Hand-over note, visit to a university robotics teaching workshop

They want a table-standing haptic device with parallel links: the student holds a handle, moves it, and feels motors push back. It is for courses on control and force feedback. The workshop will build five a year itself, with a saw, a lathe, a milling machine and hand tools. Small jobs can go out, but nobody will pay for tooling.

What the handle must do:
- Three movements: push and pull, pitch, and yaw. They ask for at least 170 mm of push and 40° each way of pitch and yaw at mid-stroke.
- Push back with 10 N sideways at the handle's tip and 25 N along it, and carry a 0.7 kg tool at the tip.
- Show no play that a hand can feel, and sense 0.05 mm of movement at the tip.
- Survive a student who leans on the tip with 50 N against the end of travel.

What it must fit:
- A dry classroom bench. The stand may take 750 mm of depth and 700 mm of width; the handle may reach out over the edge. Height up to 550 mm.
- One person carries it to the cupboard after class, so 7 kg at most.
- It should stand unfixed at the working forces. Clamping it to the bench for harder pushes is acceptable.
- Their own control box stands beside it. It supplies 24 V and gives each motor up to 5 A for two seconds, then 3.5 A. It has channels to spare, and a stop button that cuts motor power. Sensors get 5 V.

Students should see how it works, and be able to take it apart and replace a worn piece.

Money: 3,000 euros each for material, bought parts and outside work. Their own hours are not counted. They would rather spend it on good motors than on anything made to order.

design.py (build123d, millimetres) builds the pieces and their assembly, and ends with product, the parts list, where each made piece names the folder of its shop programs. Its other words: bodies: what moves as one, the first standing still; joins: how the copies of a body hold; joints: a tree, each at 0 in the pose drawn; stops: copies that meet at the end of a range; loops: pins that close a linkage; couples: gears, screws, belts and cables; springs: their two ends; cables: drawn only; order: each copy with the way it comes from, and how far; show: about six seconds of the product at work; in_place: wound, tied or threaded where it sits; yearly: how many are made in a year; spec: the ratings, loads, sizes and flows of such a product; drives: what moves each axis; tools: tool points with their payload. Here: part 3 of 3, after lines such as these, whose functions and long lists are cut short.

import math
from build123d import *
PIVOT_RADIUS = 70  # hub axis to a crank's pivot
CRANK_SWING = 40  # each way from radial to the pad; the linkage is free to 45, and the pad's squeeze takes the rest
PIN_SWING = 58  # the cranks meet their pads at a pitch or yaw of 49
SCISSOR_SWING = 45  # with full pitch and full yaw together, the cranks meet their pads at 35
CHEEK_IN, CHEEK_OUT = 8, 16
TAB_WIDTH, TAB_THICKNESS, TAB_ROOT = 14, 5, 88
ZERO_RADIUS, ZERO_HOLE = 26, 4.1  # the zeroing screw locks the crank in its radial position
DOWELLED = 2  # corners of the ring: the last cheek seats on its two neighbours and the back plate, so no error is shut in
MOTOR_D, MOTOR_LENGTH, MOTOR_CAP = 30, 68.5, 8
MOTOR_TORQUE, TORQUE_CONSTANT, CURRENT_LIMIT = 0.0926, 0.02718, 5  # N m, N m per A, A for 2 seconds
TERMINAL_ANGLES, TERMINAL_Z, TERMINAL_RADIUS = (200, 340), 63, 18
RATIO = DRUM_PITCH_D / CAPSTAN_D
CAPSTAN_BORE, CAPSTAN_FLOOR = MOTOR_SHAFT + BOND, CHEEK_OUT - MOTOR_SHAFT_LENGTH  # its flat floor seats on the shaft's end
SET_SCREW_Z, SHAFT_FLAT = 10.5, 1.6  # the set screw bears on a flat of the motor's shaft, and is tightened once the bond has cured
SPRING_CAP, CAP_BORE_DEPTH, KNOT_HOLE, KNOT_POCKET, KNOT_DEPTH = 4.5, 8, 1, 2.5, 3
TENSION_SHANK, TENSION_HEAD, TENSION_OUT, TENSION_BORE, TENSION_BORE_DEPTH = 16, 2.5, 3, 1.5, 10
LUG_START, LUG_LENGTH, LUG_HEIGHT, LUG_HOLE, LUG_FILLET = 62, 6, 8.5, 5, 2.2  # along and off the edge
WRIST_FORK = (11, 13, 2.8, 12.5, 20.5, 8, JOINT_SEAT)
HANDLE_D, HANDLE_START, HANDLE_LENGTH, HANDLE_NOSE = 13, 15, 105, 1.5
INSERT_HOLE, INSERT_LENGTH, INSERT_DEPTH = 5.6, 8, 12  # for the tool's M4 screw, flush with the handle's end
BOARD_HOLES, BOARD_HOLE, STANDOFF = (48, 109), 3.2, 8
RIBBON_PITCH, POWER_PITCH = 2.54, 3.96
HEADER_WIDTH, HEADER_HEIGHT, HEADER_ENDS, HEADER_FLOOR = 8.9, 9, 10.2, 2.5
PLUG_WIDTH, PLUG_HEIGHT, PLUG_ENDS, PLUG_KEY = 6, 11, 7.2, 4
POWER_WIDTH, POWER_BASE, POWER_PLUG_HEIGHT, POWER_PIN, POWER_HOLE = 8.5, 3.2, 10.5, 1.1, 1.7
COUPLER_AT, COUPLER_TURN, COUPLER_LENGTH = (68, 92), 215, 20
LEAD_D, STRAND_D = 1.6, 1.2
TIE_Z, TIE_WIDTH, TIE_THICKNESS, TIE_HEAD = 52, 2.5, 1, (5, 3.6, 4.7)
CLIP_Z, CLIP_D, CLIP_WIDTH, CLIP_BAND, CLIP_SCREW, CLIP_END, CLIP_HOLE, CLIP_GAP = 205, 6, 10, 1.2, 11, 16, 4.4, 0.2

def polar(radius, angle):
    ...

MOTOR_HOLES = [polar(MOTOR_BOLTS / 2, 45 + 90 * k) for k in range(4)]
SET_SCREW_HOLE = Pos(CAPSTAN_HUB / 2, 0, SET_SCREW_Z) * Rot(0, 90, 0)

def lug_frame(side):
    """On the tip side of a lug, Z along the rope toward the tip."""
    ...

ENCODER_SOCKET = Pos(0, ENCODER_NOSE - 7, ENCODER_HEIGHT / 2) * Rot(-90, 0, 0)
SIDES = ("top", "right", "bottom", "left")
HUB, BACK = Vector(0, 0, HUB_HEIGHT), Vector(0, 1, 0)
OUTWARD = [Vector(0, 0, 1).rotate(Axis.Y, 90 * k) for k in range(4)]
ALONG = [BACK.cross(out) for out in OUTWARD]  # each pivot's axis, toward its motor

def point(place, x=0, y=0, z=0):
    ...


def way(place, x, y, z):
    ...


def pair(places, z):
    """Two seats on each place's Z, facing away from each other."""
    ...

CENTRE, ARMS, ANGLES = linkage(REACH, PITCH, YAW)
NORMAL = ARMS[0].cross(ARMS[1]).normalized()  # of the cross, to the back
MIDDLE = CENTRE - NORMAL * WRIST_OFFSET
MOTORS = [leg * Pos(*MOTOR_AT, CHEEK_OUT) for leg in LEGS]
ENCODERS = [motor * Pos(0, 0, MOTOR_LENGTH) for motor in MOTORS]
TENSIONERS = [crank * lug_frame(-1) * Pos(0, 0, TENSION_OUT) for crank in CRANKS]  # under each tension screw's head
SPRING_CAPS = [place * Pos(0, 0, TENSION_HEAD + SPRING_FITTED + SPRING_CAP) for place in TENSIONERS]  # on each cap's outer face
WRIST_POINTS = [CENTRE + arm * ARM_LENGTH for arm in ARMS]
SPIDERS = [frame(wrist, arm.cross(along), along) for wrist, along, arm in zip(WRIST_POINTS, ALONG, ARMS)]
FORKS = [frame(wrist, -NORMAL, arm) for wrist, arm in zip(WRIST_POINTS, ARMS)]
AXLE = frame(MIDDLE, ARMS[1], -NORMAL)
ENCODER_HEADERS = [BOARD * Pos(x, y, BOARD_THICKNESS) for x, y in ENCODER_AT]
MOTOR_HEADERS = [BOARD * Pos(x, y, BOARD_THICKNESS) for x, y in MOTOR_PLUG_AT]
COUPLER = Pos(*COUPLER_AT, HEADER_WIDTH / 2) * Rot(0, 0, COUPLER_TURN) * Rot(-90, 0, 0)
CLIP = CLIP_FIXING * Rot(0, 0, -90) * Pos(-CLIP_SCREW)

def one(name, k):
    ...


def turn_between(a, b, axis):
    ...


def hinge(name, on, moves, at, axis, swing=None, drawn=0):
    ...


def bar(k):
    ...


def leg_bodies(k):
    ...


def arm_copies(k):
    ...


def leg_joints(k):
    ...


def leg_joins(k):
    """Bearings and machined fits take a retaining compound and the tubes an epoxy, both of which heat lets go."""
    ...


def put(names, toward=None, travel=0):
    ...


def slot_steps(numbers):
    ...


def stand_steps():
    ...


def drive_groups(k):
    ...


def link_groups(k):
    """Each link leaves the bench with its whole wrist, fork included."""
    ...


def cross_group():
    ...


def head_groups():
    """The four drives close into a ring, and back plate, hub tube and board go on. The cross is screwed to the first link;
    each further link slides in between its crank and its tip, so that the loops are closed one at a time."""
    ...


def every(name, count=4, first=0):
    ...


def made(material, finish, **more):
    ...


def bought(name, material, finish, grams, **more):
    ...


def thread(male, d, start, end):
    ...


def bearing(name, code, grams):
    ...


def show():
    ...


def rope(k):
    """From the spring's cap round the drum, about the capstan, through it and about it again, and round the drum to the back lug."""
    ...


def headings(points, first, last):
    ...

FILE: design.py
def coil(x, y, radius, rise):
    """A loop of spare lead on the table, its far side standing up."""
    return [(x + polar(radius, a)[0], y + polar(radius, a)[1], 2 * LEAD_D + rise * math.sin(math.radians(a + 55) / 2) ** 2) for a in range(-110, 160, 55)]


def lead(k, pole):
    """From a motor's terminal, under its tie, by its loops and through the clip, to its plug on the junction board."""
    terminal, on_can, n, up = MOTORS[k] * Rot(0, 0, TERMINAL_ANGLES[pole]), (MOTOR_D + LEAD_D) / 2, 2 * k + pole, Vector(0, 0, 1)
    x, z = polar((CLIP_D - LEAD_D) / 2, 45 * n)
    clip = point(CLIP, x, 0, CLIP_BAND + CLIP_D / 2 + z)
    plug = point(MOTOR_HEADERS[k], (pole - 0.5) * POWER_PITCH, 0, POWER_BASE + POWER_PLUG_HEIGHT)
    tied = [point(terminal, r, 0, z) for r, z in ((TERMINAL_RADIUS - LEAD_D / 2, TERMINAL_Z), (on_can, TIE_Z + TIE_WIDTH), (on_can, TIE_Z - TIE_WIDTH))]
    loose = [tied[-1], point(terminal, on_can + 7, 0, TIE_Z - 8), *map(Vector, LEAD_WAYS[k][pole]), clip + Vector(-16 - n, 20 + n, -55), clip - up * CLIP_WIDTH]
    rest = [clip + up * CLIP_WIDTH, Vector(clip.X - 16, plug.Y + 16 + n, plug.Z - 8), plug + BACK * (10 + n), plug]
    points = tied[:-1] + loose + rest
    ways = [-ALONG[k]] * 2 + headings(loose, -ALONG[k], up) + headings(rest, up, -BACK)
    return {"d": LEAD_D, "finish": ("#8a2420 plastic", "black plastic")[pole], "through": [["frame", p, d] for p, d in zip(points, ways)]}


def ribbon(start, between, end):
    points = [start.position, *map(Vector, between), end.position]
    ways, across = headings(points, way(start, 0, 0, 1), way(end, 0, 0, -1)), [way(start, 1, 0, 0)]
    for d in ways[1:]:
        across.append((across[-1] - d * across[-1].dot(d)).normalized())
    twist = (turn_between(across[-1], way(end, 1, 0, 0), ways[-1]) + 90) % 180 - 90
    across = [a.rotate(Axis((0, 0, 0), d), twist * n / (len(ways) - 1)) for n, (a, d) in enumerate(zip(across, ways))]
    return [{"d": STRAND_D, "finish": "#8f8a8c plastic", "through": [["frame", p + a * (core - 4.5) * RIBBON_PITCH / 2, d] for p, a, d in zip(points, across, ways)]} for core in range(10)]


# The loose ways of each motor's red and black lead, and of each encoder's ribbon
LEAD_WAYS = [
    [[(70, -22, 285), (66, -14, 328), (62, 25, 350), (35, 100, 335), (12, 148, 230), (14, 150, 120), (52, 132, 52), *coil(100, 150, 48, 12), (26, 150, 70)],
     [(76, 38, 280), (80, 45, 322), (75, 85, 325), (70, 125, 285), (118, 140, 228), (172, 140, 165), (193, 140, 110), (179, 140, 60), (135, 130, 25), (85, 140, 12), (36, 146, 58)]],
    [[(26, -20, 148), (42, -20, 110), (85, 0, 50), (100, 35, 6), *coil(108, 128, 62, 50), (28, 146, 85)],
     [(36, 31, 152), (60, 32, 120), (88, 48, 70), *coil(96, 120, 42, 25), (36, 134, 70)]],
    [[(-88, -20, 205), (-122, -10, 160), (-165, 0, 85), (-195, -10, 35), (-228, -20, 4), (-255, 0, 25), (-222, 15, 58), (-165, 32, 72), (-110, 70, 52), (-50, 140, 48), (20, 160, 75)],
     [(-80, 38, 200), (-84, 28, 146), (-96, 25, 70), (-102, 55, 30), (-75, 115, 40), (-10, 180, 50), (45, 165, 25), *coil(106, 140, 56, 45), (30, 152, 85)]],
    [[(-30, -20, 338), (-46, -12, 360), (-36, 35, 362), (-20, 105, 330), (-8, 152, 230), (4, 160, 155), (22, 160, 95), (50, 150, 45), *coil(100, 145, 58, 95), (28, 148, 115)],
     [(-26, 40, 330), (-22, 80, 328), (-10, 140, 260), (15, 160, 140), (70, 160, 100), (58, 150, 40), *coil(108, 148, 60, 90), (32, 152, 110)]],
]
RIBBON_WAYS = [
    [(90, 12, 322), (70, 22, 345), (42, 50, 348), (22, 88, 334), (20, 108, 280), (16, 98, 243)],
    [(78, 14, 132), (84, 30, 100), (92, 52, 60), (104, 66, 22), (90, 66, 6)],
    [(-96, 10, 155), (-90, 12, 110), (-92, 22, 72), (-110, 36, 76), (-100, 62, 108), (-70, 100, 130), (-35, 122, 160), (-16, 98, 192)],
    [(-78, 10, 322), (-86, 18, 296), (-88, 45, 280), (-75, 95, 278), (-45, 118, 262), (-18, 96, 238)],
]
COUPLER_WAY = [(54, 116, 14), (42, 130, 54), (20, 132, 110), (14, 122, 166), (14, 96, 194)]
ENCODER_PLUGS = [place * ENCODER_SOCKET * Pos(0, 0, PLUG_HEIGHT) for place in ENCODERS]
BOARD_PLUGS = [place * Pos(0, 0, HEADER_FLOOR + PLUG_HEIGHT) for place in ENCODER_HEADERS]
COUPLER_ENDS = pair([COUPLER], COUPLER_LENGTH / 2)
SCISSOR = turn_between(ARMS[1].cross(NORMAL), ARMS[0], NORMAL)
HANDLE_TIP = point(AXLE, z=HANDLE_START + HANDLE_LENGTH)

ALUMINIUM, STAINLESS = made("aluminium 6061-T6", "aluminium"), made("stainless steel 303", "stainless steel")
ALLOY_STEEL = made("alloy steel 42CrMo4", "blackened steel")  # bar as sold, quenched and tempered
MOTOR_NAME = "coreless DC motor 30 x 68.5, 24 V 3.54 A 92.6 mNm, with optical encoder 5 V 1000 lines"
MADE = {
    **dict.fromkeys(("Base rail", "Upright"), made("aluminium 6063-T6", "aluminium")),
    **dict.fromkeys(("Apex plate", "Back plate"), made("aluminium 5052-H32", "aluminium")),
    **dict.fromkeys(("Hub tube", "Crank yoke", "Swivel housing", "Link tube", "Link plug", "Link yoke", "Wrist fork", "Cross tip", "Cross arm", "Short arm", "Centre plug", "Motor plate", "Capstan stay"), ALUMINIUM),
    **dict.fromkeys(("Pivot shaft", "Elbow pin", "Swivel stud", "Centre axle"), ALLOY_STEEL),
    **dict.fromkeys(("Pivot spacer", "Elbow sleeve", "Axle spacer", "Spider", "Cross pin", "Spring cap"), STAINLESS),
    "Swivel spacer": made("stainless steel 304", "stainless steel"),
    "Cheek": ALUMINIUM | {"threads": [thread(False, 4, (0, PIVOT_RADIUS + ZERO_RADIUS, CHEEK_OUT), (0, PIVOT_RADIUS + ZERO_RADIUS, CHEEK_OUT - TAB_THICKNESS))]},
    "Crank": ALUMINIUM | {"threads": [thread(False, 3, lug_frame(-1).position, point(lug_frame(-1), z=-LUG_LENGTH))]},
    "Capstan": made("aluminium 7075-T6", "aluminium", threads=[thread(False, 3, SET_SCREW_HOLE.position, (CAPSTAN_BORE / 2, 0, SET_SCREW_Z))]),
    "Stop pad": made("TPU", "black plastic"),
    "Tension screw": made("stainless steel 303", "stainless steel", threads=[thread(True, 3, (0, 0, -1), (0, 0, -TENSION_SHANK))]),
    "Rope spring": made("spring steel", "blackened steel"),
    "Centre block": made("PA12", "black plastic"),
    "Handle": made("acetal (POM)", "white plastic"),
    "Junction board": made("FR4", "green plastic"),
}
# Threads without a lock nut or jam nut take threadlocker, which joins leave out
STANDARD = {
    "Slot screw": "ISO7380 M6x12", "Hub screw": "ISO4762 M4x16", "Stay screw": "ISO4762 M3x16", "Capstan screw": "ISO4026 M3x3", "Motor screw": "ISO10642 M3x8",
    "Zeroing screw": "ISO4762 M4x25", "Zeroing nut": "ISO4032 M4", "Hub dowel": "ISO2338 3x16", "Plate screw": "ISO4762 M3x8", "Clip screw": "ISO7380 M4x10", "Clip washer": "ISO7089 M4",
    "Crank screw": "ISO7380 M5x12", "Yoke screw": "ISO7380 M4x20", "Elbow nut": "ISO4035 M5", "Capstan nut": "ISO4035 M3", "Arm pin": "ISO2338 3x10",
    "Pin nut": "ISO4035 M3", "Tension nut": "ISO4032 M3", "Swivel nut": "ISO7040 M6", "Link screw": "ISO10642 M4x16", "Fork screw": "ISO7380 M4x12",
    "Axle nut": "ISO4032 M6", "Board screw": "ISO7380 M3x6", "Pad screw": "ISO4762 M3x16", "Foot": "FOOT 20x3",
}

product = {
    "name": "Parallel link haptic device",
    "yearly": 5,
    "pieces": {
        **{name: {"folder": name.lower().replace(" ", "_")} | entry for name, entry in MADE.items()},
        **{name: {"bought": size} | ({"finish": "stainless steel"} if size.startswith("ISO") else {}) for name, size in STANDARD.items()},
        **bearing("Pivot", "flanged ball bearing F6900ZZ 10 x 22 x 6", 11),
        **bearing("Elbow", "flanged ball bearing F695ZZ 5 x 13 x 4", 2.7),
        **bearing("Swivel", "flanged ball bearing MF128ZZ 8 x 12 x 3.5", 1.1),
        **bearing("Joint", "flanged ball bearing F693ZZ 3 x 8 x 4", 0.9),
        **bearing("Capstan", "flanged ball bearing F693ZZ 3 x 8 x 4", 0.9),
        **bearing("Scissor", "ball bearing 688ZZ 8 x 16 x 5", 4),
        "Motor": bought(MOTOR_NAME, "steel", "black paint", 251, threads=[thread(False, 3, (x, y, 0), (x, y, 5)) for x, y in MOTOR_HOLES]),
        "Motor rotor": bought(MOTOR_NAME, "steel", "steel", 14),
        "Encoder": bought(MOTOR_NAME, "PBT-GF30", "black plastic", 20),
        "Corner bracket": bought("die-cast corner bracket 28 x 28 x 20 for profile 30, slot 8", "aluminium A380", "aluminium", 15),

        "Hammer nut": bought("hammer nut for profile 30, slot 8, M6, steel", "mild steel", "zinc steel", 3.2, threads=[thread(False, 6, (0, 0, 1.6), (0, 0, -4.2))]),
        "Clip nut": bought("hammer nut for profile 30, slot 8, M4, steel", "mild steel", "zinc steel", 3.9, threads=[thread(False, 4, (0, 0, 1.6), (0, 0, -4.2))]),
        "Crank washer": bought("thick washer DIN7349 M5, 5.3 x 15 x 2, zinc steel", "steel C45", "zinc steel", 2.4),
        "Pivot shim": bought("shim ring 10 x 16 x 1.5, steel, DIN 988", "steel C45", "steel", 1.4),
        "Handle pin": bought("slotted spring pin ISO 8752 2.5 x 12, heavy duty, 4.38 kN", "spring steel", "steel", 0.27, flexible=True),
        "Handle insert": bought("press-in threaded insert M4 x 8 for a 5.6 hole, knurled brass", "brass", "brass", 0.8, threads=[thread(False, 4, (0, 0, INSERT_LENGTH), (0, 0, 0))]),
        "Cable clip": bought("nylon P-clip 6 mm, 10 wide, M4, black", "PA6", "black plastic", 0.65, flexible=True),
        "Cable tie": bought("cable tie 2.5 x 160, nylon, 80 N", "PA6", "black plastic", 0.45, flexible=True),
        "Rope ferrule": bought("knot ferrule 2.5 x 4 for braided Vectran cord 0.6", "brass", "nickel", 0.2),
        "Standoff": bought("male-female hexagon standoff M3 x 8 + 6, 5.5 across flats, brass", "brass", "brass", 1.7, threads=[thread(True, 3, (0, 0, -0.75), (0, 0, -6)), thread(False, 3, (0, 0, STANDOFF), (0, 0, STANDOFF - 6))]),
        "Encoder header": bought("keyed box header 2 x 5, 2.54 mm, 1 A", "PBT-GF30", "black plastic", 1.3),
        "Signal header": bought("keyed box header 2 x 13, 2.54 mm, 1 A", "PBT-GF30", "black plastic", 3),
        "Motor header": bought("keyed header JST VH 2 way, 3.96 mm, 10 A", "PA6", "white plastic", 0.6),
        "Power header": bought("keyed header JST VH 8 way, 3.96 mm, 10 A", "PA6", "white plastic", 2.3),
        "Ribbon plug": bought("keyed IDC ribbon plug 2 x 5 with strain relief, 2.54 mm, 1 A", "PBT-GF30", "dark grey plastic", 1.3),
        "Ribbon coupler": bought("in-line IDC ribbon plug and socket 2 x 5, 2.54 mm, 1 A", "PBT-GF30", "#262850 plastic", 3),
        "Motor plug": bought("keyed crimp plug JST VH 2 way, 10 A", "PA6", "white plastic", 0.7),
    },
    "bodies": {
        "frame": ["Base rail-1"],
        **{name: parts for k in range(4) for name, parts in leg_bodies(k).items()},
        "level bar": ["Centre block-1", *every("Scissor bearing outer ring", 2), *arm_copies(1), *arm_copies(3)],
        "upright bar": ["Centre plug-1", "Centre axle-1", "Axle spacer-1", "Axle nut-1", "Handle-1", "Handle insert-1", "Handle pin-1", *every("Scissor bearing inner ring", 2), *arm_copies(0), *arm_copies(2)],
    },
    "joins": [
        *[join for k in range(4) for join in leg_joins(k)],
        *[[foot, one("Base rail", n // 2), "glue"] for n, foot in enumerate(every("Foot"))],
        *[[one("Hub dowel", k), one("Cheek", k), "press"] for k in range(DOWELLED)],
        ["Link plug-5", "Hub tube-1", "glue"],
        *[[piece, "Centre axle-1", "press"] for piece in ("Handle-1", "Handle pin-1")],
        ["Handle insert-1", "Handle-1", "press"],
        *[[ring, "Centre block-1", "glue"] for ring in every("Scissor bearing outer ring", 2)],  # with epoxy
        *[[header, "Junction board-1", "solder"] for header in ("Signal header-1", "Power header-1")],
    ],
    "joints": [
        *[joint for k in range(4) for joint in leg_joints(k)],
        hinge("right wrist pin", "right spider", "level bar", WRIST_POINTS[1], ARMS[1], (-PIN_SWING, PIN_SWING), turn_between(way(SPIDERS[1], 1, 0, 0), NORMAL, ARMS[1])),
        hinge("scissor", "level bar", "upright bar", MIDDLE, NORMAL, (-SCISSOR_SWING, SCISSOR_SWING), SCISSOR),
    ],
    # The other three wrist pins close the loops, each in its two bearings.
    "loops": [{"between": [f"{SIDES[k]} spider", bar(k)], "at": point(seat, z=-1), "axis": ARMS[k]} for k in (0, 2, 3) for seat in pair([FORKS[k]], WRIST_FORK[1] / 2)],
    "couples": [{"follows": f"{s} motor", "drive": f"{s} crank", "ratio": -RATIO, "cable": True} for k, s in enumerate(SIDES)],
    # The ranges of elbows, wrists and scissor cover all that the cranks' pads allow when squeezed. The four cranks share three freedoms,
    # so in a tilt another crank may reach its pad first.
    "stops": [
        *[{"joint": f"{s} crank", "at": round(end - ANGLES[k], 2), "between": [one("Crank", k), one("Stop pad", k)]} for k, s in enumerate(SIDES) for end in (CRANK_SWING, -CRANK_SWING)],
        *[{"joint": "scissor", "at": round(end - SCISSOR, 2), "between": ["Centre plug-1", "Centre block-1"]} for end in (SCISSOR_SWING, -SCISSOR_SWING)],
    ],
    "springs": [{"copy": one("Rope spring", k), "from": [f"{s} crank", point(TENSIONERS[k], z=TENSION_HEAD)], "to": [f"{s} crank", point(SPRING_CAPS[k], z=-SPRING_CAP)]} for k, s in enumerate(SIDES)],
    "drives": [{"joint": f"{s} crank", "by": [one("Motor", k), one("Motor rotor", k)], "rated": round(MOTOR_TORQUE * RATIO, 2), "peak": round(TORQUE_CONSTANT * CURRENT_LIMIT * RATIO, 2), "speed": 340} for k, s in enumerate(SIDES)],
    "tools": [{"on": "Handle-1", "at": HANDLE_TIP, "payload_kg": 0.7}],
    # Supply rails. The control box stands apart and plugs into the junction board.
    #   24 V 15 A, from the box's supply through its latching stop button to four switching amplifiers:
    #     power header J10 (10 A a pin) > 4 A slow fuses F1 to F4 > motor headers J5 to J8 > a red and a black 0.5 mm2 lead > top, right, bottom, left motor.
    #     Each amplifier keeps an I2t model of its winding: it gives 5 A for 2 seconds at most, then folds back to 3.5 A,
    #     under the motor's rating, so a hand may hold it stalled. The fuses open if an amplifier fails.
    #     Above the drives' top speed the amplifiers brake.
    #   5 V 0.5 A, from the box's counter card, not cut by the stop button:
    #     signal header J9 > fuse F5 > encoder headers J1 to J4 > a ten-way ribbon > each encoder, 57 mA; A, B and index return as pairs on J9.
    #   There are no brakes, fans or other sensors.
    "cables": [
        *[rope(k) for k in range(4)],
        *[lead(k, pole) for k in range(4) for pole in (0, 1)],
        *[core for k in range(4) for core in ribbon(ENCODER_PLUGS[k], RIBBON_WAYS[k], COUPLER_ENDS[0] if k == 1 else BOARD_PLUGS[k])],
        *ribbon(COUPLER_ENDS[1], COUPLER_WAY, BOARD_PLUGS[1]),
    ],
    "order": [
        *stand_steps(),
        *[group for k in range(4) for group in drive_groups(k)],
        *[group for k in range(4) for group in link_groups(k)],
        {"group": "handle", "steps": [put("Handle-1"), put("Handle insert-1", -NORMAL, 12)]},
        cross_group(),
        *head_groups(),
        put("@head", -BACK, 120),
        *slot_steps(range(12, 16)),
        put([*every("Ribbon plug"), *every("Motor plug")], BACK, 15),
        *[put(one("Ribbon plug", k + 4), out, 12) for k, out in enumerate(OUTWARD)],
        put("Ribbon coupler-1", (0, 0, 1), 20),
        put(every("Cable tie")) | {"in_place": "tied"},
        *[put(name, way(CLIP, 0, 0, 1), 12) for name in ("Cable clip-1", "Clip washer-1", "Clip screw-1")],
    ],
    "show": show(),
    "spec": {
        "grams": 6000,
        "volts": 24,
        "loads": [{"on": "Handle-1", "newtons": newtons, "way": [0, 0, -1], "at": HANDLE_TIP} for newtons in (10, 50)],  # what the motors give, and a hand against the stops
    },
}
